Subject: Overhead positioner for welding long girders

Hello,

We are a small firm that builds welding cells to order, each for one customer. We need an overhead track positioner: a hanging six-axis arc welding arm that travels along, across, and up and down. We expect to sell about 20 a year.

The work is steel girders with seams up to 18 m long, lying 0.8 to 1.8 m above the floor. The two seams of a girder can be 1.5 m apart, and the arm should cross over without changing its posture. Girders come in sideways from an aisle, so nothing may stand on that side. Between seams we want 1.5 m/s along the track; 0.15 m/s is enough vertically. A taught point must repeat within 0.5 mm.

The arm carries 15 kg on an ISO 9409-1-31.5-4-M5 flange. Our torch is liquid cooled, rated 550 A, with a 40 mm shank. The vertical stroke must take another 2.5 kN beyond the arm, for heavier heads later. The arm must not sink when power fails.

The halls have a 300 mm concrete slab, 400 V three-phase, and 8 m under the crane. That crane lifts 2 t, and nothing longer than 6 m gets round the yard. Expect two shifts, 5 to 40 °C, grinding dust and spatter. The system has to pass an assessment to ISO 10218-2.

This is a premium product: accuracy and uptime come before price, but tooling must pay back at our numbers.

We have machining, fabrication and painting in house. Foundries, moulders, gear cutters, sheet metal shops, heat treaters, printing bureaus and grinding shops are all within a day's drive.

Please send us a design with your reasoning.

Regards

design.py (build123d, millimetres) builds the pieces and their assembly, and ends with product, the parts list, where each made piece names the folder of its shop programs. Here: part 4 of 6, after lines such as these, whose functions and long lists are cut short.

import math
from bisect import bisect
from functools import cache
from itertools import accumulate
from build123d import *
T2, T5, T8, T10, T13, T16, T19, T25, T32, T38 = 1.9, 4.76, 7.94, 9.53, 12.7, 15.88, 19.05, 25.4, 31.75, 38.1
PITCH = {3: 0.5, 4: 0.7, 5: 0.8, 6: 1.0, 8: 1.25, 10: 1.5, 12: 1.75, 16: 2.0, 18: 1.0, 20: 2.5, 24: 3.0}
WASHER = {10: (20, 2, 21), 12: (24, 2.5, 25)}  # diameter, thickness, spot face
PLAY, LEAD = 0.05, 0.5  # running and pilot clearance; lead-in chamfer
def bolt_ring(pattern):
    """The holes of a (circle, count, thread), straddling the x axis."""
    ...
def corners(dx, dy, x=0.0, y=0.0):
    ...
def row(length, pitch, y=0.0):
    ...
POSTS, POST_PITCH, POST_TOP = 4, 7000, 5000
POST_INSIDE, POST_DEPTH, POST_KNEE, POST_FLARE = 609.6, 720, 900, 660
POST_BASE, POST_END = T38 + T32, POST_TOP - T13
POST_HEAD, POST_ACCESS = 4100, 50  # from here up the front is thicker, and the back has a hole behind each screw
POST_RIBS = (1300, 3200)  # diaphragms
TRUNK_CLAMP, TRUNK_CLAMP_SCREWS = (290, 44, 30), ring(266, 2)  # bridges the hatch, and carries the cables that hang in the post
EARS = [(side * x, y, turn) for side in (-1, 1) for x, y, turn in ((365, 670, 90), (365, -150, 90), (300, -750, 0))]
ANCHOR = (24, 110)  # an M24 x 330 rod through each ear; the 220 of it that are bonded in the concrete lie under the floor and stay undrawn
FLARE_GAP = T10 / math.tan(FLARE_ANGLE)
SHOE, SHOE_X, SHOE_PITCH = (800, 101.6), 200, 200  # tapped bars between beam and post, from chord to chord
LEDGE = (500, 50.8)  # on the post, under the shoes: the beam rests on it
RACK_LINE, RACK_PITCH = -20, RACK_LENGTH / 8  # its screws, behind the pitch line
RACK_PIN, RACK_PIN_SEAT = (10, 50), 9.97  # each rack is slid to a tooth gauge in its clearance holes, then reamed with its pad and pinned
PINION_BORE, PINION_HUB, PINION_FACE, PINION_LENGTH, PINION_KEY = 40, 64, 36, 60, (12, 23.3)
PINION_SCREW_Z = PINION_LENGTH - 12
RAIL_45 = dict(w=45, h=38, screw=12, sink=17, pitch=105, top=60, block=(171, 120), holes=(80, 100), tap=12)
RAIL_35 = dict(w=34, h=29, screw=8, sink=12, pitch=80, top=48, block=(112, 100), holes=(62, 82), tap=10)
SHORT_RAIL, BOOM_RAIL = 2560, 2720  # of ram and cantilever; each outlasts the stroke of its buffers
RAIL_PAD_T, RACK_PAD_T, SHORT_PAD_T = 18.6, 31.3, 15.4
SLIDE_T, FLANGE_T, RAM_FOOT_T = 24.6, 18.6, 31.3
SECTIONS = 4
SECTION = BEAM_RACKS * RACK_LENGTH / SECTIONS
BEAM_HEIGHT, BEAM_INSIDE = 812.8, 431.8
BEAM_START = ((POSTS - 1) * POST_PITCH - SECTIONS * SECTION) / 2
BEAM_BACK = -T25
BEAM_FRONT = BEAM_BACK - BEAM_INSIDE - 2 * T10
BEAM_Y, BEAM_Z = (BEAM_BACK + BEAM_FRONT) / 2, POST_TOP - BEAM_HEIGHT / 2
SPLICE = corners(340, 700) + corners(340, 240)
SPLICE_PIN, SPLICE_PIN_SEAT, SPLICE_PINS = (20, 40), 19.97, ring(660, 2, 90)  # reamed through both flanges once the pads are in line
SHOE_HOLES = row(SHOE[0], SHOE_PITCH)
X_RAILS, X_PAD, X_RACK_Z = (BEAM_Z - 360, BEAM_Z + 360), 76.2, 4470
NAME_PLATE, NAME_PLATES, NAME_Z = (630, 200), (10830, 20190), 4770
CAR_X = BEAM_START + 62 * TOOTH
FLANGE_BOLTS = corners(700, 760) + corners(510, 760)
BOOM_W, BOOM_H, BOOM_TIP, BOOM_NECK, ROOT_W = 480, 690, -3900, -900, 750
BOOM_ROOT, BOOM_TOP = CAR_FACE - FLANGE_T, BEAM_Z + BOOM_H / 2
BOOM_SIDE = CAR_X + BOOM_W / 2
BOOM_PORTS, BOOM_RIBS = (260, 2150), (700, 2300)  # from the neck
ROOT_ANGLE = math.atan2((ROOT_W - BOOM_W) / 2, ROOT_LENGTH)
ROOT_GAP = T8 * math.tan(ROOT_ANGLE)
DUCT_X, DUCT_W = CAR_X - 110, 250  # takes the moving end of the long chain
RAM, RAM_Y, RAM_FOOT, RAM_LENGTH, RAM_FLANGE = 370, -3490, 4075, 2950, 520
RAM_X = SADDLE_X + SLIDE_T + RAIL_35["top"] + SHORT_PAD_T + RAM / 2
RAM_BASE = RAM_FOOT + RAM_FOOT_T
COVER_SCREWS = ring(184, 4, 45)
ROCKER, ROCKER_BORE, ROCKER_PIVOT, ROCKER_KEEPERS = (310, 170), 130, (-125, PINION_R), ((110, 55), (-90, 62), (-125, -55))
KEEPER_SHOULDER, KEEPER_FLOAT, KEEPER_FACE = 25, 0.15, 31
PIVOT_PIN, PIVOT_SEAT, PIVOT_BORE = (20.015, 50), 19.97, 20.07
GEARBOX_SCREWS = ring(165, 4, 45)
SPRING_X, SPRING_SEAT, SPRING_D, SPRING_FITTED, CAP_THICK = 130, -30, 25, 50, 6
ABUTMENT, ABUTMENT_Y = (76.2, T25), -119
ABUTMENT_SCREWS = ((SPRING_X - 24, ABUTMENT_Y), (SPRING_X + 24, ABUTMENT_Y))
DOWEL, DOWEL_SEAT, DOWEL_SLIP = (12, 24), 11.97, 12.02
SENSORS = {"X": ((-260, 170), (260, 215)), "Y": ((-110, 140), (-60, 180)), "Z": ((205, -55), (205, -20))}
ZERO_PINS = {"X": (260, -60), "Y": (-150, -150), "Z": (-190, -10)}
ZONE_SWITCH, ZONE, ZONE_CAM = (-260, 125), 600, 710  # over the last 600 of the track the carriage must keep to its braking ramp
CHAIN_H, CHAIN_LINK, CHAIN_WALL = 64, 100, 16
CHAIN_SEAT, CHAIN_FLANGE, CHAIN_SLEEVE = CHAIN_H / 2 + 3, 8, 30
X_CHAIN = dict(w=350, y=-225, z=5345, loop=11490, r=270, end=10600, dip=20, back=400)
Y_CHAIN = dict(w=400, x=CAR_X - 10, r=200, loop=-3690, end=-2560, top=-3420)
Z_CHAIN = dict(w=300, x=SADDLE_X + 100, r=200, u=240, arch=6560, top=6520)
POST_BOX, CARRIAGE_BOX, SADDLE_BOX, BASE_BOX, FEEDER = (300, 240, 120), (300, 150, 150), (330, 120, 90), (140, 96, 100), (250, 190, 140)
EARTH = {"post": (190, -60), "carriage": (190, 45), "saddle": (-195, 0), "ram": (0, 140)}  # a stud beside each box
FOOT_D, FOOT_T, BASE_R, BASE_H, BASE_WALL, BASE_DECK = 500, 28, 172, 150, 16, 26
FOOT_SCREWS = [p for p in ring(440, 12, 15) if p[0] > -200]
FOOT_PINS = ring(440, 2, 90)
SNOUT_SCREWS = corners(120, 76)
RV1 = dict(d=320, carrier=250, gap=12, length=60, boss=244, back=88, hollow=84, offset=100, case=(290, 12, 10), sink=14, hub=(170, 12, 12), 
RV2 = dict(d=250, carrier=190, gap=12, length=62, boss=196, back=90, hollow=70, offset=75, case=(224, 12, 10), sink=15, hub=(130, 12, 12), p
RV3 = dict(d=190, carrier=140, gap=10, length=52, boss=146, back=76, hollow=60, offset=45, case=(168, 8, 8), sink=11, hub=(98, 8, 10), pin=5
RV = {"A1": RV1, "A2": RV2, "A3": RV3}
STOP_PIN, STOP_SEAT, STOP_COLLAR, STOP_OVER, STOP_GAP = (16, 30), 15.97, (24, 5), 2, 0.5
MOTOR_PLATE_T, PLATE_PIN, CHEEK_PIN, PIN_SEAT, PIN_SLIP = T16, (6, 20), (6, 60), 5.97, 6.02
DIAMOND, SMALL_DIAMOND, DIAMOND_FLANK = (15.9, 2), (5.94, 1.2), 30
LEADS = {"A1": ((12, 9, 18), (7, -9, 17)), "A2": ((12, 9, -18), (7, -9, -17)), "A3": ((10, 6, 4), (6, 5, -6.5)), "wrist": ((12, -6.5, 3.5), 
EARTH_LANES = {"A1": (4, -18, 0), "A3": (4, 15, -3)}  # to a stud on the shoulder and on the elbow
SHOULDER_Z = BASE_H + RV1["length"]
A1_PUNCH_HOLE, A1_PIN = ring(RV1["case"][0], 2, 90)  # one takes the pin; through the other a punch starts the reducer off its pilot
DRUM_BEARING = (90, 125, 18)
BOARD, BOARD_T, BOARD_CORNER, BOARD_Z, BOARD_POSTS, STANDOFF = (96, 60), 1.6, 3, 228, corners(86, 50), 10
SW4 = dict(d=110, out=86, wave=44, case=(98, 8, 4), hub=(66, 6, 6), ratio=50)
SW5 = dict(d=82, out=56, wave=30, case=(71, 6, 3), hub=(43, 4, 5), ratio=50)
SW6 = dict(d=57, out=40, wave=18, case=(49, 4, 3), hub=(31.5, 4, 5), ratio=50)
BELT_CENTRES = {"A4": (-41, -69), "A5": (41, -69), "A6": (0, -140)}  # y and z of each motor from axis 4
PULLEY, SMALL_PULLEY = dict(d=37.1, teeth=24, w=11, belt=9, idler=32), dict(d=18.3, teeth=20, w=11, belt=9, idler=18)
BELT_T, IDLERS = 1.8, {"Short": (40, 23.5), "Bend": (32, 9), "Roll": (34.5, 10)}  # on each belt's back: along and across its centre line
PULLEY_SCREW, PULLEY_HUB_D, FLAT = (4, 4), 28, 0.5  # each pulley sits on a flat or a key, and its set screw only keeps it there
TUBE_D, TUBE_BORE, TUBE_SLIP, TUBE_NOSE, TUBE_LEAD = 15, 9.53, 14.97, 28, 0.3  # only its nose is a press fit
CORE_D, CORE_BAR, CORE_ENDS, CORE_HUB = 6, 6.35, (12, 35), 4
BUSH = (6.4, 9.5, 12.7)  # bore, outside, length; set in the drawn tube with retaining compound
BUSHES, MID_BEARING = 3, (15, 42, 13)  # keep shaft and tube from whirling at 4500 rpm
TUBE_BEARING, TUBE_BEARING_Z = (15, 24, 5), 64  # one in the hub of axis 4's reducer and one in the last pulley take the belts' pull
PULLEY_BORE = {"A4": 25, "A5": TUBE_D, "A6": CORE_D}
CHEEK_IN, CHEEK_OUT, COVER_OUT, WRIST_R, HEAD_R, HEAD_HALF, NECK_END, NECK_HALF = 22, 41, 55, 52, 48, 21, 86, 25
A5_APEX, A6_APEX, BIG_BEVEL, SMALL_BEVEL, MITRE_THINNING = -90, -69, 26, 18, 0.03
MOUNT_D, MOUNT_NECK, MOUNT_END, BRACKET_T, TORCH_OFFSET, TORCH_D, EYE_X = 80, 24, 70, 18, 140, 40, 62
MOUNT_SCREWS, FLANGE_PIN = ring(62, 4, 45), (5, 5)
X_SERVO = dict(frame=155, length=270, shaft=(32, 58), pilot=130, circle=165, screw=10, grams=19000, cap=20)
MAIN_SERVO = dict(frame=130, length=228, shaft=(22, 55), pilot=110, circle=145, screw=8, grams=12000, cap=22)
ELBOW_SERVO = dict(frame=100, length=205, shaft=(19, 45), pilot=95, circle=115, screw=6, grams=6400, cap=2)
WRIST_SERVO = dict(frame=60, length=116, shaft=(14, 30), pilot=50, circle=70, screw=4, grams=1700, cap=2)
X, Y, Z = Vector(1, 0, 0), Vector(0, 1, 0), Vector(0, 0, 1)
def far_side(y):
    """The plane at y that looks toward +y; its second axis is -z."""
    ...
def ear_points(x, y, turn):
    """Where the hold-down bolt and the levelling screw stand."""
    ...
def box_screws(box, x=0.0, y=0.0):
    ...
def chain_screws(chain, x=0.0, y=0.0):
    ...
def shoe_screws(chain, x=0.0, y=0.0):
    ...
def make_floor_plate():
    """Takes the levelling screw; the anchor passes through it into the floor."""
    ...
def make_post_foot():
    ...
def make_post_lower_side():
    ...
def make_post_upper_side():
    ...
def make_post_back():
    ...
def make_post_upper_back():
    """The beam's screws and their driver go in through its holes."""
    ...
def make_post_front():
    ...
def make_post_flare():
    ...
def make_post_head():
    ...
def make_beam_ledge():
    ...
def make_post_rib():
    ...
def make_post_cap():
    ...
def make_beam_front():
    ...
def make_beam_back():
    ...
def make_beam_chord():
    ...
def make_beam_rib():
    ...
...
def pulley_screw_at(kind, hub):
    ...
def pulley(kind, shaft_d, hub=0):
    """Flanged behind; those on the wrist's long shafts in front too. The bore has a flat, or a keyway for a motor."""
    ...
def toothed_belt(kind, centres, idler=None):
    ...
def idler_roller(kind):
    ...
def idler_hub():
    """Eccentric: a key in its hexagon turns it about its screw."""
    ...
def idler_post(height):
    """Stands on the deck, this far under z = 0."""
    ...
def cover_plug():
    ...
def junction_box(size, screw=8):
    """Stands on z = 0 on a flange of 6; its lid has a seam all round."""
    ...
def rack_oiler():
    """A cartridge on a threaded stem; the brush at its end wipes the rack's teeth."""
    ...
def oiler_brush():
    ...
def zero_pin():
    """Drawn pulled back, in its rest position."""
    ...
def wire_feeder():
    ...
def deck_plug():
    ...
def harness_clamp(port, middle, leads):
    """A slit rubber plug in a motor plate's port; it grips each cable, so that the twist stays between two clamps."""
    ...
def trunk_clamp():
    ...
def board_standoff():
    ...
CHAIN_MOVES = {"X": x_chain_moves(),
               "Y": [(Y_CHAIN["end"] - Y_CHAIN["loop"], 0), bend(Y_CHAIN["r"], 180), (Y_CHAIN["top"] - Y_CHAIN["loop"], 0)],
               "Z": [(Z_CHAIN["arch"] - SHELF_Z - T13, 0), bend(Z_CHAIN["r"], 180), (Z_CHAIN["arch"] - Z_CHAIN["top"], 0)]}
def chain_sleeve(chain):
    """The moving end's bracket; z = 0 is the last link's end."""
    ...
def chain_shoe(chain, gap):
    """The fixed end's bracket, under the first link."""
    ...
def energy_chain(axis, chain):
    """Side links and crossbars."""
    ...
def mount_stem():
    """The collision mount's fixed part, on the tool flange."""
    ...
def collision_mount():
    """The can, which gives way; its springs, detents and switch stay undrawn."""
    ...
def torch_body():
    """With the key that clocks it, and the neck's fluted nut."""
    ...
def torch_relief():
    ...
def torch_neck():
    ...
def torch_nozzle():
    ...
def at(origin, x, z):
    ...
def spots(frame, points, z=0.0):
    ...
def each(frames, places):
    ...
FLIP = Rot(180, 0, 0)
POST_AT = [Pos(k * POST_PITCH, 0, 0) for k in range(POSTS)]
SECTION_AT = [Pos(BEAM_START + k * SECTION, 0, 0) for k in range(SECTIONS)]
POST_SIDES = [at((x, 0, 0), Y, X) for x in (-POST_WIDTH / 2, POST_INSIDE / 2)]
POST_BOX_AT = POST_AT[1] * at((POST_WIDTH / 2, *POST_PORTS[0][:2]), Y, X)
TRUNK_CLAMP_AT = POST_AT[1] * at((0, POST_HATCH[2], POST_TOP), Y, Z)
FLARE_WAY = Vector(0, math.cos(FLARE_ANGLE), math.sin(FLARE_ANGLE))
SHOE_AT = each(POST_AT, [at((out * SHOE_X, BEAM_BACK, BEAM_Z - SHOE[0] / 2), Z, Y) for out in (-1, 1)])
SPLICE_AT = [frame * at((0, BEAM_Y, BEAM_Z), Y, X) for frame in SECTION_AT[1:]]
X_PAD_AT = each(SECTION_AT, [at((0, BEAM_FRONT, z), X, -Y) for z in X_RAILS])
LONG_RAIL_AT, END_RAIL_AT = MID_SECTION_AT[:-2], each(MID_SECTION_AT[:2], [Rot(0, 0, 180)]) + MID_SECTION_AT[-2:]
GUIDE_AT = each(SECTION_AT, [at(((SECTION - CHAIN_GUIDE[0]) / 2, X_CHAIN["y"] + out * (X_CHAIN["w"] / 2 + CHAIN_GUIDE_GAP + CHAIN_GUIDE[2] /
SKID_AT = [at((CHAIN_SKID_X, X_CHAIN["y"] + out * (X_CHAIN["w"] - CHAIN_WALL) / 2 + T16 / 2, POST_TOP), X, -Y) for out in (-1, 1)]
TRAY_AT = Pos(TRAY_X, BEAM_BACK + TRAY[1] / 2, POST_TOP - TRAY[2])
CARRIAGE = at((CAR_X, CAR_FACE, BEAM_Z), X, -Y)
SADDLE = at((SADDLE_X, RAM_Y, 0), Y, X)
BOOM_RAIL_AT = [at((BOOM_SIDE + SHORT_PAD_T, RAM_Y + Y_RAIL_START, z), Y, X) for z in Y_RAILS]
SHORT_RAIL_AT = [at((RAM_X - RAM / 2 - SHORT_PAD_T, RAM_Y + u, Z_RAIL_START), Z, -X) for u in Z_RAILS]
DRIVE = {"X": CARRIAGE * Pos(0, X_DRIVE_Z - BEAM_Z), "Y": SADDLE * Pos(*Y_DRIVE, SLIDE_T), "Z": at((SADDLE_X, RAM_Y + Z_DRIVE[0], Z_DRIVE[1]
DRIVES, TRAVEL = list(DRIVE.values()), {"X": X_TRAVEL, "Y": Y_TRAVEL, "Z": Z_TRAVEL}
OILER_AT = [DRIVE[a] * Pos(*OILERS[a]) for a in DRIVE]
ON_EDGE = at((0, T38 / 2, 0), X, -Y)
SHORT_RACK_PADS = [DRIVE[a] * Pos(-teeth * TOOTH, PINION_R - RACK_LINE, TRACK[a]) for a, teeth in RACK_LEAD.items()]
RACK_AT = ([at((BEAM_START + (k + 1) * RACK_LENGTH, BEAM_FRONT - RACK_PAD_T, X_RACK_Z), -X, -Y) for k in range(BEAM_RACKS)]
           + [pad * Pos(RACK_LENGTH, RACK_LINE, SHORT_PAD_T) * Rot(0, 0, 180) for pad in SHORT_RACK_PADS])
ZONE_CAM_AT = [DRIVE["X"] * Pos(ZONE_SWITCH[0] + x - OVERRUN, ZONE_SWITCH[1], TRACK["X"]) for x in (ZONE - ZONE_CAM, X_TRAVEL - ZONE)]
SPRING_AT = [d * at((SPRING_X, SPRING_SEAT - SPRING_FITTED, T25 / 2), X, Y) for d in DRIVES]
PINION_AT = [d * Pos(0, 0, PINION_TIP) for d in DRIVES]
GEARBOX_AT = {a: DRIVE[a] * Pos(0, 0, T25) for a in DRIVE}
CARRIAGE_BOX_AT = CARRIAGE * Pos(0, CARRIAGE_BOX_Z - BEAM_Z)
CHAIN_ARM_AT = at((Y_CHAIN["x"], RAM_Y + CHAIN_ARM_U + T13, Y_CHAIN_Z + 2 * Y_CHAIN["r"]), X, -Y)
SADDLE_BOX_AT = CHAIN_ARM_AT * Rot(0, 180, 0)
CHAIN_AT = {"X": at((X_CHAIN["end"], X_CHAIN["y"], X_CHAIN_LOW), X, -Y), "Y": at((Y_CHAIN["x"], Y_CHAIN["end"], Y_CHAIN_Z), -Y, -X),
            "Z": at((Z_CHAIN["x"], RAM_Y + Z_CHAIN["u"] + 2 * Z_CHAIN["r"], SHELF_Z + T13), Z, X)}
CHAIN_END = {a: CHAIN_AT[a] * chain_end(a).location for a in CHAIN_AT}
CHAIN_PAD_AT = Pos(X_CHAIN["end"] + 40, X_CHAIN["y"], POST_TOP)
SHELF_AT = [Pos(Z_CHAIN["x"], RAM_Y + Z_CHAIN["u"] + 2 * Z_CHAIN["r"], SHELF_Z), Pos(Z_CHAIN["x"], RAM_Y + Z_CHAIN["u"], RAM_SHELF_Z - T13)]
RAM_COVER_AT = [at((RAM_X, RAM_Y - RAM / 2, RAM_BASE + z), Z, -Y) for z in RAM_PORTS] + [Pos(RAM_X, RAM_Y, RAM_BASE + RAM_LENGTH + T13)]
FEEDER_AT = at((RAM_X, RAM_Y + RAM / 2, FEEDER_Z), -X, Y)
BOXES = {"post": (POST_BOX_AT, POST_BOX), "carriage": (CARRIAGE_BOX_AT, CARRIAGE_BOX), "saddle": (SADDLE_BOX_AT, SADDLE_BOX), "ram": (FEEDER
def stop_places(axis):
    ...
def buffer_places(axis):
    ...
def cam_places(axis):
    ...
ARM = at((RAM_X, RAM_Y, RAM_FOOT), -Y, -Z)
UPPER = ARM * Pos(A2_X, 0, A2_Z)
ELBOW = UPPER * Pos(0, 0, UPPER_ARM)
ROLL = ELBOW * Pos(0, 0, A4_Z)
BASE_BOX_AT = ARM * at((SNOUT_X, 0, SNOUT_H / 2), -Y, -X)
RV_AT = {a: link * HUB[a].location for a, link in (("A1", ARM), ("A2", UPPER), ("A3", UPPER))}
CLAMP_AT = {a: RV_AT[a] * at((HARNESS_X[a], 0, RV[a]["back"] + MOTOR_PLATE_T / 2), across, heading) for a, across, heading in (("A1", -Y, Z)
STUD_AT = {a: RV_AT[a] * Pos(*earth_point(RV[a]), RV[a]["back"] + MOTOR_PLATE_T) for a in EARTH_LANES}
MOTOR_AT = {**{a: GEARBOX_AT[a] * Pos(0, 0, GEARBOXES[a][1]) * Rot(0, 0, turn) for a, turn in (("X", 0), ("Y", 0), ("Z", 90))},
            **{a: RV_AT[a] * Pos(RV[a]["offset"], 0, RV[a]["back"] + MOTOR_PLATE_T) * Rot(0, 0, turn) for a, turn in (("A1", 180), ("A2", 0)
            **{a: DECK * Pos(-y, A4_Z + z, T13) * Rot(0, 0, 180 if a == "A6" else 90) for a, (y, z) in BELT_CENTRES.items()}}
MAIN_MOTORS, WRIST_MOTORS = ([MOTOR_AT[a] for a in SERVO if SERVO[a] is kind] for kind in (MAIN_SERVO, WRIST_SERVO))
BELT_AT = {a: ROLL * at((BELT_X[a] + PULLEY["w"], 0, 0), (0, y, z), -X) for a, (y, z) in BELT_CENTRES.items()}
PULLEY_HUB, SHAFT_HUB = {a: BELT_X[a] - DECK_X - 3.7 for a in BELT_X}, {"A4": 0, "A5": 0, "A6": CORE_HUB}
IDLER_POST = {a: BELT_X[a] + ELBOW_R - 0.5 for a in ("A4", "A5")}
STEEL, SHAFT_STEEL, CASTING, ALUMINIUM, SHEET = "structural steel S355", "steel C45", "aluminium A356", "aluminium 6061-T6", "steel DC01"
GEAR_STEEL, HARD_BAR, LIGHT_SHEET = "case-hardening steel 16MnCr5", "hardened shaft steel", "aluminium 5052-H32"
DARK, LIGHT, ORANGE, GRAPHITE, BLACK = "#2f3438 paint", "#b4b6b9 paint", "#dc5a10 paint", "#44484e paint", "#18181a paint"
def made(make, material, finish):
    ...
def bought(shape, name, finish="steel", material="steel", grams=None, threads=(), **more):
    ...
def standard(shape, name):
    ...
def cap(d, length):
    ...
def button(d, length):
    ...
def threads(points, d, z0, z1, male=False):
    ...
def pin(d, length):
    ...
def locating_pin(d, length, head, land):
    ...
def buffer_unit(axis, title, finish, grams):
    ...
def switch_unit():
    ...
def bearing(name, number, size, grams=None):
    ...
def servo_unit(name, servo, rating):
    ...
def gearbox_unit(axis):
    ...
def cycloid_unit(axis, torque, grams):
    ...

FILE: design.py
def clamp_unit(axis):
    (x, port), leads = RV[axis]["port"], [lead for to in (LEADS if axis == "A1" else ("A3", "wrist")) for lead in LEADS[to]]
    leads += [lane for to, lane in EARTH_LANES.items() if to >= axis]
    middle = (CLAMP_AT[axis].inverse() * RV_AT[axis] * Pos(x, 0)).position.Y
    return {f"{axis} harness clamp": bought(harness_clamp(port, middle, leads), f"slit cable clamp grommet {port}, {len(leads)} cables", "black rubber", "rubber")}


def wave_unit(axis, size, shapes, grams, tapped_holes=()):
    title = f"strain wave reducer size {size}, 50:1, with crossed roller bearing and seal"
    return {f"{axis} {part}": bought(shape, title, grams=share * grams, threads=tapped_holes if part == "flexspline" else ())
            for part, shape, share in zip(("circular spline", "flexspline", "wave generator"), shapes, (0.48, 0.44, 0.08))}


def timing_pulley(kind, shaft_d, hub=0):
    (d, _), z, keyed = PULLEY_SCREW, pulley_screw_at(kind, hub), shaft_d == WRIST_SERVO["shaft"][0]
    thread = {"male": False, "d": d, "pitch": PITCH[d], "from": [0, shaft_d / 2 - FLAT * (not keyed), z], "to": [0, PULLEY_HUB_D / 2 if hub else kind["d"] / 2 - 1, z]}
    title = f"timing pulley {kind['teeth']} teeth {'HTD 5M' if kind is PULLEY else 'GT 3M'}, bore {shaft_d} with {'keyway' if keyed else 'flat'}"
    return bought(pulley(kind, shaft_d, hub), title, *["aluminium" if kind is PULLEY else "steel"] * 2, threads=[thread])


def timing_belt(kind, length, centres, idler=None):
    return bought(toothed_belt(kind, centres, idler), f"timing belt {length}-{5 if kind is PULLEY else 3}M-{kind['belt']}", "black rubber", "rubber")


def oiler_unit():
    name = "gas-driven single-point lubricator 60 cm3 with M18 x 1 stem and rack brush"
    return {"Rack oiler": bought(rack_oiler(), name, "#d8b020 plastic", "PA6", 260, threads([(0, 0)], 18, 0, -30, True)), "Oiler brush": bought(oiler_brush(), name, "black plastic", "horsehair bristles", 3, flexible=True)}


def idler_units():
    side_idler, deck_idler = "belt idler 18 x 10 on a sealed bearing, with eccentric hub", "belt idler 32 x 10 on a sealed bearing, with post M6"
    return {"Side idler hub": bought(idler_hub(), side_idler), "Side idler roller": bought(idler_roller(SMALL_PULLEY), side_idler), "Deck idler roller": bought(idler_roller(PULLEY), deck_idler),
            **{f"{a} idler post": bought(idler_post(height), deck_idler, threads=threads([(0, 0)], 6, -height, 12 - height)) for a, height in IDLER_POST.items()}}


def hub_screw(d, length):
    return bought(washer_screw(d, length - WASHER[d][1]), f"socket cap screw M{d} x {length} with captive washer, ISO 10644, 10.9", "blackened steel", threads=threads([(0, 0)], d, 0, WASHER[d][1] - length, True))


def mitre_gear(teeth, shaft_d, hub_d, end):
    return bought(bevel_gear(teeth, shaft_d, hub_d, end), f"hardened and ground mitre gear module 1, {teeth} teeth, low backlash, bore {shaft_d}")


def chain_unit(axis, chain, bracket):
    length = sum(step for step, _ in CHAIN_MOVES[axis])
    title = f"energy chain {chain['w']} x {CHAIN_H}, R{chain['r']}, {length / 1000:.1f} m, with end brackets and strain relief combs"
    return {f"{axis} chain links": bought(energy_chain(axis, chain), title, "black plastic", "PA6-GF30", round(4.5 * length)),
            f"{axis} chain bracket": bought(bracket, title, "black plastic", "PA6-GF30", 700)}

def catalogue():
    rail_45, rail_35 = "profile rail guide size 45", "profile rail guide size 35"
    mount = "torch collision mount with spring detent, 6 degrees of give, and 24 V switch"
    return {
        "Floor plate": made(make_floor_plate, STEEL, DARK), "Post foot": made(make_post_foot, STEEL, DARK),
        "Post lower side": made(make_post_lower_side, STEEL, DARK), "Post upper side": made(make_post_upper_side, STEEL, DARK),
        "Post back": made(make_post_back, STEEL, DARK), "Post front": made(make_post_front, STEEL, DARK), "Post flare": made(make_post_flare, STEEL, DARK),
        "Post head": made(make_post_head, STEEL, DARK), "Post rib": made(make_post_rib, STEEL, DARK), "Post cap": made(make_post_cap, STEEL, DARK),
        "Post upper back": made(make_post_upper_back, STEEL, DARK), "Beam ledge": made(make_beam_ledge, STEEL, DARK),
        "Hold-down bolt": bought(dowel(*ANCHOR), "bonded anchor rod M24 x 330, 8.8, set 220 deep in the concrete", "zinc steel", threads=threads([(0, 0)], 24, 0, ANCHOR[1], True)),
        "Hold-down nut": bought(collar_nut(24), "collar nut DIN 6331 M24", "zinc steel", grams=200, threads=threads([(0, 0)], 24, 0, 36)), "Levelling screw": standard(hex_bolt(24, 60), "ISO4017 M24x60"),
        "Beam front": made(make_beam_front, STEEL, DARK), "Beam back": made(make_beam_back, STEEL, DARK), "Beam chord": made(make_beam_chord, STEEL, DARK),
        "Beam rib": made(make_beam_rib, STEEL, DARK), "Beam flange": made(make_beam_flange, STEEL, DARK), "Beam end": made(make_beam_end, STEEL, DARK),
        "Beam shoe": made(make_beam_shoe, STEEL, DARK), "Name plate": made(make_name_plate, LIGHT_SHEET, "aluminium"),
        "Shoe screw": cap(20, 40), "Splice bolt": cap(20, 60), "Splice nut": standard(hex_nut(20), "ISO4032 M20"), "Splice pin": pin(*SPLICE_PIN),
        "Long rail pad": made(make_long_rail_pad, STEEL, "steel"), "Long rack pad": made(make_long_rack_pad, STEEL, "steel"),
        "Short rail pad": made(make_short_rail_pad, STEEL, LIGHT), "Short rack pad": made(make_short_rack_pad, STEEL, LIGHT), "Chain pad": made(make_chain_pad, STEEL, DARK),
        "Boom rail pad": made(make_boom_rail_pad, STEEL, LIGHT), "Chain guide": made(make_chain_guide, STEEL, DARK), "Chain skid": made(make_chain_skid, STEEL, DARK), "Cable tray": made(make_cable_tray, STEEL, DARK),
        "Beam stop": made(make_beam_stop, STEEL, DARK), "Boom stop": made(make_boom_stop, STEEL, LIGHT), "Ram stop": made(make_ram_stop, STEEL, LIGHT),
        "Long cam": made(make_long_cam, STEEL, DARK), "Short cam": made(make_short_cam, STEEL, LIGHT), "Zone cam": made(make_zone_cam, STEEL, DARK),
        "Long rail": bought(profile_rail(RAIL_45, SECTION), rail_45 + ", rail", grams=56000), "Long rail screw": cap(12, 35),
        "End rail": bought(profile_rail(RAIL_45, SECTION / 2, LONG_RAIL_HOLES[:len(LONG_RAIL_HOLES) // 2]), rail_45 + ", half rail", grams=28000),
        "Boom rail": bought(profile_rail(RAIL_35, BOOM_RAIL), rail_35 + ", rail 2720", grams=17100), "Boom rail screw": cap(8, 30),
        "Short rail": bought(profile_rail(RAIL_35, SHORT_RAIL), rail_35 + ", rail", grams=16100), "Short rail screw": cap(8, 30),
        "Large block": bought(ball_block(RAIL_45), rail_45 + ", long ball block, C 125 kN, with scrapers and oiled felts", grams=3700, threads=threads(corners(*RAIL_45["holes"]), 12, 60, 40)),
        "Small block": bought(ball_block(RAIL_35), rail_35 + ", ball block with scrapers and oiled felts", grams=1600, threads=threads(corners(*RAIL_35["holes"]), 10, 48, 28)),
        "Large block screw": cap(12, 40), "Small block screw": cap(10, 40),
        "Rail brake": bought(rail_brake(RAIL_35), "rail brake size 35, closed by springs with 2.8 kN, opened by air", grams=2200, threads=threads(corners(*RAIL_35["holes"]), 10, 48, 28)),
        "Brake screw": cap(10, 40),
        "Rack": made(make_rack, SHAFT_STEEL, "steel"), "Rack screw": standard(hex_bolt(10, 50), "ISO4017 M10x50"), "Rack pin": pin(*RACK_PIN),
        "Track buffer": buffer_unit("X", "hydraulic buffer 64 x 330, stroke 100, 4500 J, M20 stud", BLACK, 4800),
        "Hydraulic buffer": buffer_unit("Y", "hydraulic buffer 50 x 200, stroke 60, 1400 J, M12 stud", BLACK, 1900),
        "Buffer": buffer_unit("Z", "polyurethane buffer 50 x 50 on a steel plate, M12 stud", "black plastic", 160),
        "Overtravel switch": switch_unit(), "Zone switch": switch_unit(),
        **oiler_unit(),
        "Zero pin": bought(zero_pin(), "indexing plunger M18 x 1, pin 10, with rest position", "blackened steel", grams=170, threads=threads([(0, 0)], 18, 0, -62, True)),
        "Carriage plate": made(make_carriage_plate, STEEL, LIGHT), "Boom flange": made(make_boom_flange, STEEL, LIGHT), "Flange bolt": cap(20, 40),
        "Root chord": made(make_root_chord, STEEL, LIGHT), "Root side": made(make_root_side, STEEL, LIGHT), "Boom top": made(make_boom_top, STEEL, LIGHT),
        "Boom bottom": made(make_boom_bottom, STEEL, LIGHT), "Boom side": made(make_boom_side, STEEL, LIGHT), "Boom rib": made(make_boom_rib, STEEL, LIGHT),
        "Boom tip": made(make_boom_tip, STEEL, LIGHT), "Duct side": made(make_duct_side, STEEL, LIGHT), "Duct inlet": made(make_duct_inlet, STEEL, LIGHT),
        "Duct lid": made(make_duct_lid, STEEL, LIGHT), "Saddle plate": made(make_saddle_plate, STEEL, LIGHT), "Chain arm": made(make_chain_arm, STEEL, LIGHT),
        "Chain shelf": made(make_chain_shelf, STEEL, LIGHT), "Ram front": made(make_ram_front, STEEL, LIGHT), "Ram back": made(make_ram_back, STEEL, LIGHT),
        "Ram side": made(make_ram_side, STEEL, LIGHT), "Ram cap": made(make_ram_cap, STEEL, LIGHT), "Ram foot": made(make_ram_foot, STEEL, LIGHT),
        "Ram cover": made(make_ram_cover, SHEET, BLACK), "Ram cap cover": made(make_ram_cover, SHEET, LIGHT), "Ram cover screw": button(6, 10),
        "Rocker": made(make_rocker, STEEL, "blackened steel"), "Abutment": made(make_abutment, STEEL, "blackened steel"),
        "Spring cap": made(make_spring_cap, SHAFT_STEEL, "blackened steel"), "Pinion": made(make_pinion, GEAR_STEEL, "steel"),
        "Rocker screw": bought(shoulder_screw(), "shoulder screw ISO 7379 16 x 25, M12", "blackened steel", grams=90, threads=threads([(0, 0)], 12, -KEEPER_SHOULDER, -KEEPER_SHOULDER - 18, True)),
        "Pivot pin": bought(dowel(*PIVOT_PIN), "hardened dowel pin ISO 8734 20 m6 x 50"), "Preload nut": standard(hex_nut(12, True), "ISO4035 M12"),
        "Mesh spring": bought(sleeve(12.5, SPRING_D, 0, SPRING_FITTED), "die spring ISO 10243 25 x 64 extra heavy, 161 N/mm, free length 64", "yellow paint", "spring steel", 120),
        "Dowel": pin(*DOWEL), "Diamond pin": locating_pin(*DOWEL, *DIAMOND),
        "Preload screw": standard(hex_bolt(12, 55), "ISO4017 M12x55"), "Abutment screw": cap(10, 40), "Gearbox screw": cap(10, 30),
        "Pinion screw": standard(set_screw(8, 10), "ISO4026 M8x10"),
        **gearbox_unit("X"), **gearbox_unit("Y"), **gearbox_unit("Z"),
        **servo_unit("Track motor", X_SERVO, "400 V 5 kW 16 N m"), **servo_unit("Main motor", MAIN_SERVO, "400 V 3.1 kW 10 N m"),
        **servo_unit("Elbow motor", ELBOW_SERVO, "400 V 1.5 kW 4.8 N m"), **servo_unit("Wrist motor", WRIST_SERVO, "400 V 600 W 1.9 N m"),
        "Track motor screw": cap(10, 30), "Main motor screw": cap(8, 25), "Elbow motor screw": cap(6, 25), "Wrist motor screw": cap(4, 20),
        **chain_unit("X", X_CHAIN, chain_shoe(X_CHAIN, PLAY)), **chain_unit("Y", Y_CHAIN, chain_sleeve(Y_CHAIN)), **chain_unit("Z", Z_CHAIN, chain_sleeve(Z_CHAIN)),
        "Chain shoe screw": cap(8, 12), "Chain flange screw": cap(8, 20), "Box screw": cap(8, 16),
        "Earth stud": bought(earth_screw(), "earthing screw M8 x 10 with captive toothed lock washer", "zinc steel", grams=11, threads=threads([(0, 0)], 8, 0, -10, True)),
        "Trunk clamp": bought(trunk_clamp(), "split cable clamp block, 5 cables", "black plastic", "PA6-GF30"), "Trunk clamp screw": cap(8, 40),
        "Post box": bought(junction_box(POST_BOX), "connector box IP65 with keyed plugs to the cabinet", GRAPHITE, "aluminium", 4200),
        "Carriage box": bought(junction_box(CARRIAGE_BOX), "junction box IP65 with terminals and cable glands, carriage", LIGHT, "aluminium", 3400),
        "Saddle box": bought(junction_box(SADDLE_BOX), "junction box IP65 with terminals, cable glands and 24 V air valve that vents without power, saddle", BLACK, "aluminium", 2600),
        "Wire feeder": bought(wire_feeder(), "four-roller wire feeder 42 V 100 W with gas valve", BLACK, "aluminium", 6500),
        "Base": made(make_base, CASTING, GRAPHITE), "Foot screw": cap(16, 55),
        "Base box": bought(junction_box(BASE_BOX, 6), "robot connector box IP65 with keyed power and signal plugs", LIGHT, "aluminium", 1400), "Base box screw": cap(6, 14),
        "Shoulder": made(make_shoulder, CASTING, ORANGE), "Upper arm": made(make_upper_arm, CASTING, ORANGE), "Elbow": made(make_elbow, CASTING, ORANGE),
        "Forearm": made(make_forearm, CASTING, ORANGE),
        **cycloid_unit("A1", 1570, 34000), **cycloid_unit("A2", 1080, 21000), **cycloid_unit("A3", 490, 10000),
        "Large case screw": cap(10, 50), "Small case screw": cap(8, 45), "Large hub screw": hub_screw(12, 50), "Small hub screw": hub_screw(10, 45),
        "Stop pin": pin(*STOP_PIN), "Stop buffer": bought(stop_buffer(), "hardened stop pin 16 with polyurethane collar 24", "black plastic"), "Plate pin": pin(*PLATE_PIN),
        "Plate diamond pin": locating_pin(*PLATE_PIN, *SMALL_DIAMOND),
        "A1 motor plate": made(make_a1_motor_plate, ALUMINIUM, "aluminium"), "A2 motor plate": made(make_a2_motor_plate, ALUMINIUM, "aluminium"),
        "A3 motor plate": made(make_a3_motor_plate, ALUMINIUM, "aluminium"), "Motor plate screw": cap(8, 20),
        **clamp_unit("A1"), **clamp_unit("A2"), **clamp_unit("A3"),
        "Shoulder lid": made(make_shoulder_lid, "ASA", "#6c7076 plastic"), "Elbow lid": made(make_elbow_lid, "ASA", "#dc5a10 plastic"), "Lid screw": cap(5, 12),
        "Stop pad": made(make_stop_pad, STEEL, "blackened steel"), "Stop pad screw": cap(6, 10),
        "Side plate": made(make_side_plate, SHEET, GRAPHITE), "Top plate": made(make_top_plate, SHEET, GRAPHITE), "Plate screw": button(4, 8),
        "Drum plug": standard(set_screw(16, 12), "ISO4026 M16x12"),
        "Rear cap": made(make_rear_cap, "ASA", "#3c4046 plastic"), "Cap screw": button(4, 10),
        "Motor deck": made(make_motor_deck, ALUMINIUM, "aluminium"), "Deck screw": cap(6, 22),
        "Deck plug": bought(deck_plug(), "keyed feed-through connector, 18 power and 12 signal contacts, 630 V 10 A", "black plastic", "PA6-GF30", 70), "Deck plug screw": cap(4, 12),
        "Encoder board": made(make_encoder_board, "FR4", "green plastic"), "Board screw": cap(3, 6),
        "Board standoff": bought(board_standoff(), "hexagon spacer M3 x 10, male and female", "brass", "brass", 2, threads([(0, 0)], 3, 0, -6, True) + threads([(0, 0)], 3, STANDOFF, STANDOFF - 7)),
        **wave_unit("A4", 25, (wave_case(SW4, 22, 50), wave_output(SW4, 46, (22, 50), (20, 30), 16), a4_wave()), 1500),
        **wave_unit("A5", 20, (wave_case(SW5, *SW5_CASE, 3), wave_output(SW5, SW5_CASE[1] - 2, SW5_CASE, (3, 6), 10), a5_wave()), 800),
        **wave_unit("A6", 14, (a6_case(), tool_flange(), a6_wave()), 420, threads(bolt_ring(SW6["hub"]), 5, 0, 11)),
        "A4 case screw": cap(4, 35), "A4 hub screw": cap(6, 25), "A5 case screw": cap(3, 16), "A5 hub screw": cap(5, 20), "A6 case screw": cap(3, 30),
        "Spindle": made(make_spindle, ALUMINIUM, "aluminium"), "Spindle screw": cap(6, 20),
        # all ball bearings are sealed (2RS), and so shut the grease in round the mitre gears
        **bearing("Drum bearing", 6918, DRUM_BEARING, 560), **bearing("Tube bearing", 6802, TUBE_BEARING), **bearing("Root bearing", 6002, (15, 32, 9)),
        **bearing("Mid bearing", 6302, MID_BEARING, 82), "Bearing washer": made(make_bearing_washer, SHEET, "steel"),
        **bearing("Nose bearing", 686, (6, 13, 5)), **bearing("Small bearing", 688, (8, 16, 5)), **bearing("Neck bearing", 608, (8, 22, 7)), **bearing("Head bearing", 6805, (25, 37, 7)),
        "Bend tube": made(make_bend_tube, STEEL, "steel"), "Roll shaft": made(make_roll_shaft, HARD_BAR, "steel"),
        "Shaft bush": bought(sleeve(*BUSH[:2], 0, BUSH[2]), "oil-impregnated sintered bronze bush 1/4 x 3/8 x 1/2 inch", "bronze", "sintered bronze"),
        **{f"{a} motor pulley": timing_pulley(PULLEY, WRIST_SERVO["shaft"][0], PULLEY_HUB[a]) for a in BELT_AT},
        **{f"{a} shaft pulley": timing_pulley(PULLEY, PULLEY_BORE[a], SHAFT_HUB[a]) for a in BELT_AT},
        "Short belt": timing_belt(PULLEY, 285, math.hypot(*BELT_CENTRES["A4"]), IDLERS["Short"]), "Long belt": timing_belt(PULLEY, 400, math.hypot(*BELT_CENTRES["A6"])),
        "Side pulley": timing_pulley(SMALL_PULLEY, 8), "Bend belt": timing_belt(SMALL_PULLEY, 243, -A5_APEX, IDLERS["Bend"]), "Roll belt": timing_belt(SMALL_PULLEY, 201, -A6_APEX, IDLERS["Roll"]),
        **idler_units(), "Side idler screw": cap(4, 16), "Deck idler screw": cap(6, 22),
        "Pulley screw": standard(set_screw(*PULLEY_SCREW), "ISO4026 M4x4"),
        "Tube mitre": mitre_gear(BIG_BEVEL, TUBE_D, 20, A5_APEX - ROOT_BORES[0][2]), "Bend mitre": mitre_gear(BIG_BEVEL, 8, 10.4, CHEEK_IN), "Shaft mitre": mitre_gear(SMALL_BEVEL, CORE_D, 11, 16),
        "Roll mitre": mitre_gear(SMALL_BEVEL, 8, 10.4, CHEEK_IN), "Head mitre": mitre_gear(SMALL_BEVEL, 8, 10.4, 19),
        "Bend cross shaft": made(make_bend_cross_shaft, SHAFT_STEEL, "steel"), "Roll cross shaft": made(make_roll_cross_shaft, SHAFT_STEEL, "steel"),
        "Stub shaft": made(make_stub_shaft, SHAFT_STEEL, "steel"), "Neck shaft": made(make_neck_shaft, SHAFT_STEEL, "steel"),
        "Wrist root": made(make_wrist_root, ALUMINIUM, "#85888d paint"), "Root screw": cap(5, 16),
        "Wrist strip": made(make_wrist_strip, LIGHT_SHEET, "aluminium"), "Strip screw": button(3, 6),
        "Bend cheek": made(make_bend_cheek, ALUMINIUM, "#85888d paint"), "Roll cheek": made(make_roll_cheek, ALUMINIUM, "#85888d paint"), "Cheek screw": cap(5, 25), "Cheek pin": pin(*CHEEK_PIN),
        "Wrist cover": made(make_wrist_cover, ALUMINIUM, "#85888d paint"), "Wrist cover screw": cap(3, 16), "Wrist head": made(make_wrist_head, ALUMINIUM, "#85888d paint"),
        "Cover plug": bought(cover_plug(), "push-in blanking plug 7", "black rubber", "rubber"),
        "Collision mount": bought(collision_mount(), mount, "aluminium", "aluminium", 600, threads(MOUNT_SCREWS, 5, MOUNT_NECK, MOUNT_NECK + 12)), "Mount stem": bought(mount_stem(), mount, grams=250),
        "Mount screw": cap(5, 40), "Torch bracket": made(make_torch_bracket, ALUMINIUM, "#85888d paint"), "Bracket screw": cap(5, 20),
        "Torch screw": cap(5, 20),
        **{f"Torch {part}": bought(shape, "liquid-cooled MIG torch 550 A", finish, "brass", grams) for part, shape, finish, grams in
           (("body", torch_body(), "#b8402a paint", 900), ("relief", torch_relief(), "black plastic", 250), ("neck", torch_neck(), BLACK, 450), ("nozzle", torch_nozzle(), "nickel", 120))},
    }


if __name__ == "__main__":
    pieces = catalogue()
    for name, (shape, _) in pieces.items():
        shape.label = name
    piece = {name: shape for name, (shape, _) in pieces.items()}
    assembly = Compound(children=[
        *[p * piece["Floor plate"] for p in each(POST_AT, [Pos(x, y) * Rot(0, 0, turn) for x, y, turn in EARS])],  # Floor plate
        *[p * piece["Post foot"] for p in each(POST_AT, [Pos(0, 0, T38)])],  # Post foot
        *[p * piece["Post lower side"] for p in each(POST_AT, POST_SIDES)],  # Post lower side
        *[p * piece["Post upper side"] for p in each(POST_AT, POST_SIDES)],  # Post upper side
        *[p * piece["Post back"] for p in each(POST_AT, [at((0, POST_DEPTH - T10, POST_BASE), Z, Y)])],  # Post back
        *[p * piece["Post upper back"] for p in each(POST_AT, [at((0, POST_DEPTH - T10, POST_HEAD), Z, Y)])],  # Post upper back
        *[p * piece["Post front"] for p in each(POST_AT, [at((0, 0, POST_KNEE), Z, Y)])],  # Post front
        *[p * piece["Post flare"] for p in each(POST_AT, [at(Vector(0, -POST_FLARE, POST_BASE) + FLARE_WAY * FLARE_GAP, FLARE_WAY, FLARE_WAY.cross(X))])],  # Post flare
        *[p * piece["Post head"] for p in each(POST_AT, [at((0, 0, POST_HEAD), Z, Y)])],  # Post head
        *[p * piece["Post rib"] for p in each(POST_AT, [Pos(0, POST_DEPTH / 2, z) for z in POST_RIBS])],  # Post rib
        *[p * piece["Post cap"] for p in each(POST_AT, [Pos(0, 0, POST_END)])],  # Post cap
        *[p * piece["Beam ledge"] for p in each(POST_AT, [at((-LEDGE[0] / 2, 0, BEAM_Z - (SHOE[0] + LEDGE[1]) / 2), X, -Y)])],  # Beam ledge
        *[p * piece["Hold-down bolt"] for p in each(POST_AT, [Pos(*ear_points(*ear)[0]) for ear in EARS])],  # Hold-down bolt
        *[p * piece["Hold-down nut"] for p in each(POST_AT, [Pos(*ear_points(*ear)[0], POST_BASE) for ear in EARS])],  # Hold-down nut
        *[p * piece["Levelling screw"] for p in each(POST_AT, [Pos(*ear_points(*ear)[1], T38 + 60) for ear in EARS])],  # Levelling screw
        *[p * piece["Beam front"] for p in each(SECTION_AT, [at((0, BEAM_FRONT + T10, BEAM_Z), X, -Y)])],  # Beam front
        *[p * piece["Beam back"] for p in each(SECTION_AT, [at((x, BEAM_BACK, BEAM_Z), way, -Y) for x, way in ((0, X), (SECTION, -X))])],  # Beam back
        *[p * piece["Beam chord"] for p in each(SECTION_AT, [Pos(0, BEAM_Y, z) for z in (POST_TOP - BEAM_HEIGHT, POST_TOP - T10)])],  # Beam chord
        *[p * piece["Beam rib"] for p in each(SECTION_AT, [at((k * SECTION / 4 - T10 / 2, BEAM_Y, BEAM_Z), Y, X) for k in (1, 2, 3)])],  # Beam rib
        *[p * piece["Beam flange"] for p in each(SPLICE_AT, [FLIP, Pos()])],  # Beam flange
        *[p * piece["Beam end"] for p in [at((x, BEAM_Y, BEAM_Z), Y, X) for x in (BEAM_START, BEAM_START + SECTIONS * SECTION - T10)]],  # Beam end
        *[p * piece["Beam shoe"] for p in SHOE_AT],  # Beam shoe
        *[p * piece["Name plate"] for p in [at((x, BEAM_FRONT, NAME_Z), X, -Y) for x in NAME_PLATES]],  # Name plate
        *[p * piece["Shoe screw"] for p in each(SHOE_AT, spots(Pos(), SHOE_HOLES, T25 + T19))],  # Shoe screw
        *[p * piece["Splice bolt"] for p in each(SPLICE_AT, spots(Pos(), SPLICE, T19))],  # Splice bolt
        *[p * piece["Splice nut"] for p in each(SPLICE_AT, spots(FLIP, SPLICE, T19))],  # Splice nut
        *[p * piece["Splice pin"] for p in each(SPLICE_AT, spots(Pos(), SPLICE_PINS, -SPLICE_PIN[1] / 2))],  # Splice pin
        *[p * piece["Long rail pad"] for p in X_PAD_AT],  # Long rail pad
        *[p * piece["Long rack pad"] for p in each(SECTION_AT, [at((0, BEAM_FRONT, X_RACK_Z - RACK_LINE), X, -Y)])],  # Long rack pad
        *[p * piece["Boom rail pad"] for p in each(BOOM_RAIL_AT, [Pos(0, 0, -SHORT_PAD_T)])],  # Boom rail pad
        *[p * piece["Short rail pad"] for p in each(SHORT_RAIL_AT, [Pos(0, 0, -SHORT_PAD_T)])],  # Short rail pad
        *[p * piece["Short rack pad"] for p in SHORT_RACK_PADS],  # Short rack pad
        CHAIN_PAD_AT * piece["Chain pad"],  # Chain pad-1
        *[p * piece["Chain guide"] for p in GUIDE_AT],  # Chain guide
        *[p * piece["Chain skid"] for p in SKID_AT],  # Chain skid
        TRAY_AT * piece["Cable tray"],  # Cable tray-1
        *[p * piece["Beam stop"] for p in each(stop_places("X"), [ON_EDGE])],  # Beam stop
        *[p * piece["Boom stop"] for p in each(stop_places("Y"), [ON_EDGE])],  # Boom stop
        *[p * piece["Ram stop"] for p in stop_places("Z")],  # Ram stop
        *[p * piece["Long cam"] for p in cam_places("X")],  # Long cam
        *[p * piece["Short cam"] for p in cam_places("Y") + cam_places("Z")],  # Short cam
        *[p * piece["Zone cam"] for p in ZONE_CAM_AT],  # Zone cam
        *[p * piece["Long rail"] for p in LONG_RAIL_AT],  # Long rail
        *[p * piece["End rail"] for p in END_RAIL_AT],  # End rail
        *[p * piece["Long rail screw"] for p in each(X_PAD_AT, spots(Pos(), LONG_PAD_HOLES, RAIL_PAD_T + RAIL_45["h"] - RAIL_45["sink"]))],  # Long rail screw
        *[p * piece["Boom rail"] for p in BOOM_RAIL_AT],  # Boom rail
        *[p * piece["Short rail"] for p in SHORT_RAIL_AT],  # Short rail
        *[p * piece["Boom rail screw"] for p in each(BOOM_RAIL_AT, spots(Pos(), row(BOOM_RAIL, RAIL_35["pitch"]), RAIL_35["h"] - RAIL_35["sink"]))],  # Boom rail screw
        *[p * piece["Short rail screw"] for p in each(SHORT_RAIL_AT, spots(Pos(), row(SHORT_RAIL, RAIL_35["pitch"]), RAIL_35["h"] - RAIL_35["sink"]))],  # Short rail screw
        *[p * piece["Large block"] for p in spots(CARRIAGE, X_BLOCKS, -SLIDE_T - RAIL_45["top"])],  # Large block
        *[p * piece["Small block"] for p in spots(SADDLE, Y_BLOCK_AT, -RAIL_35["top"]) + each(spots(SADDLE, Z_BLOCK_AT, SLIDE_T + RAIL_35["top"]), [at((0, 0, 0), Y, -Z)])],  # Small block
        *[p * piece["Large block screw"] for p in spots(CARRIAGE, block_screws(RAIL_45, X_BLOCKS))],  # Large block screw
        *[p * piece["Small block screw"] for p in spots(SADDLE, block_screws(RAIL_35, Y_BLOCK_AT), SLIDE_T) + each(spots(SADDLE, block_screws(RAIL_35, Z_BLOCK_AT, True)), [FLIP])],  # Small block screw
        *[p * piece["Rail brake"] for p in each(spots(SADDLE, Z_BRAKE_AT, SLIDE_T + RAIL_35["top"]), [at((0, 0, 0), Y, -Z)])],  # Rail brake
        *[p * piece["Brake screw"] for p in each(spots(SADDLE, block_screws(RAIL_35, Z_BRAKE_AT, True)), [FLIP])],  # Brake screw
        *[p * piece["Rack"] for p in RACK_AT],  # Rack
        *[p * piece["Rack screw"] for p in each(RACK_AT, spots(Pos(), RACK_HOLES, T38))],  # Rack screw
        *[p * piece["Rack pin"] for p in each(RACK_AT, spots(Pos(), RACK_PINS, T38 - RACK_PIN[1]))],  # Rack pin
        *[p * piece["Track buffer"] for p in buffer_places("X")],  # Track buffer
        *[p * piece["Hydraulic buffer"] for p in buffer_places("Y")],  # Hydraulic buffer
        *[p * piece["Buffer"] for p in buffer_places("Z")],  # Buffer
        *[p * piece["Overtravel switch"] for p in [place for a in DRIVE for place in spots(DRIVE[a], SENSORS[a])]],  # Overtravel switch
        *[p * piece["Zero pin"] for p in [DRIVE[a] * Pos(*ZERO_PINS[a]) for a in DRIVE]],  # Zero pin
        DRIVE["X"] * Pos(*ZONE_SWITCH) * piece["Zone switch"],  # Zone switch-1
        *[p * piece["Rack oiler"] for p in OILER_AT],  # Rack oiler
        *[p * piece["Oiler brush"] for p in OILER_AT],  # Oiler brush
        CARRIAGE * Pos(0, 0, -SLIDE_T) * piece["Carriage plate"],  # Carriage plate-1
        CARRIAGE * piece["Boom flange"],  # Boom flange-1
        *[p * piece["Flange bolt"] for p in spots(CARRIAGE, FLANGE_BOLTS, FLANGE_T)],  # Flange bolt
        *[p * piece["Root chord"] for p in [Pos(CAR_X, BOOM_ROOT, z) for z in (BOOM_TOP - BOOM_H, BOOM_TOP - T8)]],  # Root chord
        *[p * piece["Root side"] for p in [Pos(CAR_X + out * ROOT_W / 2, BOOM_ROOT, BEAM_Z) * Rot(0, 0, -out * math.degrees(ROOT_ANGLE)) * at((0, -ROOT_GAP, 0), -Y, X * -out) for out in (-1, 1)]],  # Root side
        at((CAR_X, BOOM_NECK, BOOM_TOP - T8), -Y, Z) * piece["Boom top"],  # Boom top-1
        at((CAR_X, BOOM_NECK, BOOM_TOP - BOOM_H), -Y, Z) * piece["Boom bottom"],  # Boom bottom-1
        *[p * piece["Boom side"] for p in [at((x, BOOM_NECK, BEAM_Z), -Y, X) for x in (BOOM_SIDE - BOOM_W, BOOM_SIDE - T8)]],  # Boom side
        *[p * piece["Boom rib"] for p in [at((CAR_X, BOOM_NECK - s, BEAM_Z), X, -Y) for s in BOOM_RIBS]],  # Boom rib
        at((CAR_X, BOOM_TIP + T13, BEAM_Z), X, -Y) * piece["Boom tip"],  # Boom tip-1
        at((DUCT_X - DUCT_W / 2, 0, 0), Y, X) * piece["Duct side"],  # Duct side-1
        at((DUCT_X + DUCT_W / 2 - T8, 0, 0), Y, X) * piece["Duct inlet"],  # Duct inlet-1
        at((DUCT_X - DUCT_W / 2 + T8, 0, 0), Y, X) * piece["Duct lid"],  # Duct lid-1
        SADDLE * piece["Saddle plate"],  # Saddle plate-1
        CHAIN_ARM_AT * piece["Chain arm"],  # Chain arm-1
        *[p * piece["Chain shelf"] for p in SHELF_AT],  # Chain shelf
        at((RAM_X, RAM_Y - RAM / 2 + T8, RAM_BASE), Z, -Y) * piece["Ram front"],  # Ram front-1
        at((RAM_X, RAM_Y + RAM / 2 - T8, RAM_BASE), Z, Y) * piece["Ram back"],  # Ram back-1

        *[p * piece["Ram side"] for p in [at((x, RAM_Y, RAM_BASE), Z, X) for x in (RAM_X - RAM / 2, RAM_X + RAM / 2 - T8)]],  # Ram side
        Pos(RAM_X, RAM_Y, RAM_BASE + RAM_LENGTH) * piece["Ram cap"],  # Ram cap-1
        ARM * Pos(0, 0, -RAM_FOOT_T) * piece["Ram foot"],  # Ram foot-1
        *[p * piece["Ram cover"] for p in RAM_COVER_AT[:2]],  # Ram cover
        RAM_COVER_AT[2] * piece["Ram cap cover"],  # Ram cap cover-1
        *[p * piece["Ram cover screw"] for p in each(RAM_COVER_AT, spots(Pos(), COVER_SCREWS, T2))],  # Ram cover screw
        *[p * piece["Rocker"] for p in DRIVES],  # Rocker
        *[p * piece["Abutment"] for p in each(DRIVES, [Pos(SPRING_X, ABUTMENT_Y)])],  # Abutment
        *[p * piece["Spring cap"] for p in each(SPRING_AT, [Pos(0, 0, -CAP_THICK)])],  # Spring cap
        *[p * piece["Pinion"] for p in PINION_AT],  # Pinion
        *[p * piece["Rocker screw"] for p in each(DRIVES, spots(Pos(), ROCKER_KEEPERS, KEEPER_SHOULDER))],  # Rocker screw
        *[p * piece["Pivot pin"] for p in each(DRIVES, [Pos(*ROCKER_PIVOT, -PIVOT_PIN[1] / 2)])],  # Pivot pin
        *[p * piece["Mesh spring"] for p in SPRING_AT],  # Mesh spring
        *[p * piece["Dowel"] for p in each(SPRING_AT, [Pos(0, 0, SPRING_FITTED - DOWEL[1] / 2)])],  # Dowel
        *[p * piece["Dowel"] for p in spots(ARM, FOOT_PINS[:1], -DOWEL[1] / 2)],  # Dowel
        *[ARM * p * piece["Diamond pin"] for p in (at((*A1_PIN, SHOULDER_Z + DOWEL[1] / 2), Y, -Z), at((*FOOT_PINS[1], -DOWEL[1] / 2), Y, Z))],  # Diamond pin
        *[p * piece["Diamond pin"] for p in [RV_AT[a] * Pos(rv["pin"], 0, -DOWEL[1] / 2) for a, rv in RV.items()]],  # Diamond pin
        *[p * piece["Preload screw"] for p in each(SPRING_AT, [Pos(0, 0, -CAP_THICK - 55) * FLIP])],  # Preload screw
        *[p * piece["Preload nut"] for p in each(DRIVES, [at((SPRING_X, ABUTMENT_Y - ABUTMENT[1] / 2, T25 / 2), X, -Y)])],  # Preload nut
        *[p * piece["Abutment screw"] for p in each(DRIVES, spots(Pos(), ABUTMENT_SCREWS, T25))],  # Abutment screw
        *[p * piece["Gearbox screw"] for p in each(DRIVES, spots(FLIP, GEARBOX_SCREWS, -11))],  # Gearbox screw
        *[p * piece["Pinion screw"] for p in each(PINION_AT, [at((-PINION_BORE / 2 - 10, 0, PINION_SCREW_Z), Y, -X)])],  # Pinion screw
        GEARBOX_AT["X"] * piece["X gearbox case"],  # X gearbox case-1
        GEARBOX_AT["X"] * piece["X gearbox output"],  # X gearbox output-1
        GEARBOX_AT["X"] * piece["X gearbox input"],  # X gearbox input-1
        GEARBOX_AT["Y"] * piece["Y gearbox case"],  # Y gearbox case-1
        GEARBOX_AT["Y"] * piece["Y gearbox output"],  # Y gearbox output-1
        GEARBOX_AT["Y"] * piece["Y gearbox input"],  # Y gearbox input-1
        GEARBOX_AT["Z"] * piece["Z gearbox case"],  # Z gearbox case-1
        GEARBOX_AT["Z"] * piece["Z gearbox output"],  # Z gearbox output-1
        GEARBOX_AT["Z"] * Rot(0, 0, 90) * piece["Z gearbox input"],  # Z gearbox input-1
        MOTOR_AT["X"] * piece["Track motor case"],  # Track motor case-1
        *[p * piece["Main motor case"] for p in MAIN_MOTORS],  # Main motor case
        MOTOR_AT["A3"] * piece["Elbow motor case"],  # Elbow motor case-1
        *[p * piece["Wrist motor case"] for p in WRIST_MOTORS],  # Wrist motor case
        MOTOR_AT["X"] * piece["Track motor stator"],  # Track motor stator-1
        *[p * piece["Main motor stator"] for p in MAIN_MOTORS],  # Main motor stator
        MOTOR_AT["A3"] * piece["Elbow motor stator"],  # Elbow motor stator-1
        *[p * piece["Wrist motor stator"] for p in WRIST_MOTORS],  # Wrist motor stator
        MOTOR_AT["X"] * piece["Track motor rotor"],  # Track motor rotor-1
        *[p * piece["Main motor rotor"] for p in MAIN_MOTORS],  # Main motor rotor
        MOTOR_AT["A3"] * piece["Elbow motor rotor"],  # Elbow motor rotor-1
        *[p * piece["Wrist motor rotor"] for p in WRIST_MOTORS],  # Wrist motor rotor
        MOTOR_AT["X"] * piece["Track motor brake"],  # Track motor brake-1
        *[p * piece["Main motor brake"] for p in MAIN_MOTORS],  # Main motor brake
        MOTOR_AT["A3"] * piece["Elbow motor brake"],  # Elbow motor brake-1
        *[p * piece["Wrist motor brake"] for p in WRIST_MOTORS],  # Wrist motor brake
        MOTOR_AT["X"] * piece["Track motor encoder"],  # Track motor encoder-1
        *[p * piece["Main motor encoder"] for p in MAIN_MOTORS],  # Main motor encoder
        MOTOR_AT["A3"] * piece["Elbow motor encoder"],  # Elbow motor encoder-1
        *[p * piece["Wrist motor encoder"] for p in WRIST_MOTORS],  # Wrist motor encoder
        *[p * piece["Track motor screw"] for p in spots(MOTOR_AT["X"], servo_screws(X_SERVO), 12)],  # Track motor screw
        *[p * piece["Main motor screw"] for p in each(MAIN_MOTORS, spots(Pos(), servo_screws(MAIN_SERVO), 12))],  # Main motor screw
        *[p * piece["Elbow motor screw"] for p in spots(MOTOR_AT["A3"], servo_screws(ELBOW_SERVO), 12)],  # Elbow motor screw
        *[p * piece["Wrist motor screw"] for p in each(WRIST_MOTORS, spots(Pos(), servo_screws(WRIST_SERVO), 12))],  # Wrist motor screw
        CHAIN_AT["X"] * piece["X chain links"],  # X chain links-1
        CHAIN_AT["X"] * piece["X chain bracket"],  # X chain bracket-1
        CHAIN_AT["Y"] * piece["Y chain links"],  # Y chain links-1
        CHAIN_END["Y"] * piece["Y chain bracket"],  # Y chain bracket-1
        CHAIN_AT["Z"] * piece["Z chain links"],  # Z chain links-1
        CHAIN_END["Z"] * piece["Z chain bracket"],  # Z chain bracket-1
        *[p * piece["Chain shoe screw"] for p in spots(CHAIN_AT["X"] * far_side(-CHAIN_H / 2 - PLAY).location, shoe_screws(X_CHAIN, 40)) + spots(CHAIN_AT["Y"] * far_side(0.5 - CHAIN_H / 2).location, shoe_screws(Y_CHAIN, 40))],  # Chain shoe screw
        *[p * piece["Chain flange screw"] for p in spots(CHAIN_END["X"] * FLIP, chain_screws(X_CHAIN), CHAIN_FLANGE) + spots(CHAIN_END["Y"] * FLIP, chain_screws(Y_CHAIN), -CHAIN_SLEEVE)],  # Chain flange screw
        *[p * piece["Chain flange screw"] for p in each(SHELF_AT, spots(Pos(), chain_screws(Z_CHAIN), T13 + CHAIN_FLANGE))],  # Chain flange screw
        TRUNK_CLAMP_AT * piece["Trunk clamp"],  # Trunk clamp-1
        *[p * piece["Trunk clamp screw"] for p in spots(TRUNK_CLAMP_AT, TRUNK_CLAMP_SCREWS, TRUNK_CLAMP[2])],  # Trunk clamp screw
        POST_BOX_AT * piece["Post box"],  # Post box-1
        CARRIAGE_BOX_AT * piece["Carriage box"],  # Carriage box-1
        SADDLE_BOX_AT * piece["Saddle box"],  # Saddle box-1
        FEEDER_AT * piece["Wire feeder"],  # Wire feeder-1
        *[p * piece["Box screw"] for p in [place for frame, box in BOXES.values() for place in spots(frame, box_screws(box), 6)]],  # Box screw
        *[p * piece["Earth stud"] for p in [BOXES[member][0] * Pos(*EARTH[member]) for member in BOXES] + list(STUD_AT.values())],  # Earth stud
        ARM * piece["Base"],  # Base-1
        *[p * piece["Foot screw"] for p in spots(ARM, FOOT_SCREWS, FOOT_T - 2)],  # Foot screw
        BASE_BOX_AT * piece["Base box"],  # Base box-1
        *[p * piece["Base box screw"] for p in spots(BASE_BOX_AT, SNOUT_SCREWS, 6)],  # Base box screw
        ARM * piece["Shoulder"],  # Shoulder-1
        UPPER * piece["Upper arm"],  # Upper arm-1
        ELBOW * piece["Elbow"],  # Elbow-1
        ROLL * piece["Forearm"],  # Forearm-1
        RV_AT["A1"] * piece["A1 reducer case"],  # A1 reducer case-1
        RV_AT["A1"] * piece["A1 reducer carrier"],  # A1 reducer carrier-1
        MOTOR_AT["A1"] * piece["A1 reducer input"],  # A1 reducer input-1
        RV_AT["A1"] * Pos(0, 0, RV1["back"]) * piece["A1 motor plate"],  # A1 motor plate-1
        CLAMP_AT["A1"] * piece["A1 harness clamp"],  # A1 harness clamp-1
        RV_AT["A2"] * piece["A2 reducer case"],  # A2 reducer case-1
        RV_AT["A2"] * piece["A2 reducer carrier"],  # A2 reducer carrier-1
        MOTOR_AT["A2"] * piece["A2 reducer input"],  # A2 reducer input-1
        RV_AT["A2"] * Pos(0, 0, RV2["back"]) * piece["A2 motor plate"],  # A2 motor plate-1
        CLAMP_AT["A2"] * piece["A2 harness clamp"],  # A2 harness clamp-1
        RV_AT["A3"] * piece["A3 reducer case"],  # A3 reducer case-1
        RV_AT["A3"] * piece["A3 reducer carrier"],  # A3 reducer carrier-1
        MOTOR_AT["A3"] * piece["A3 reducer input"],  # A3 reducer input-1
        RV_AT["A3"] * Pos(0, 0, RV3["back"]) * piece["A3 motor plate"],  # A3 motor plate-1
        CLAMP_AT["A3"] * piece["A3 harness clamp"],  # A3 harness clamp-1
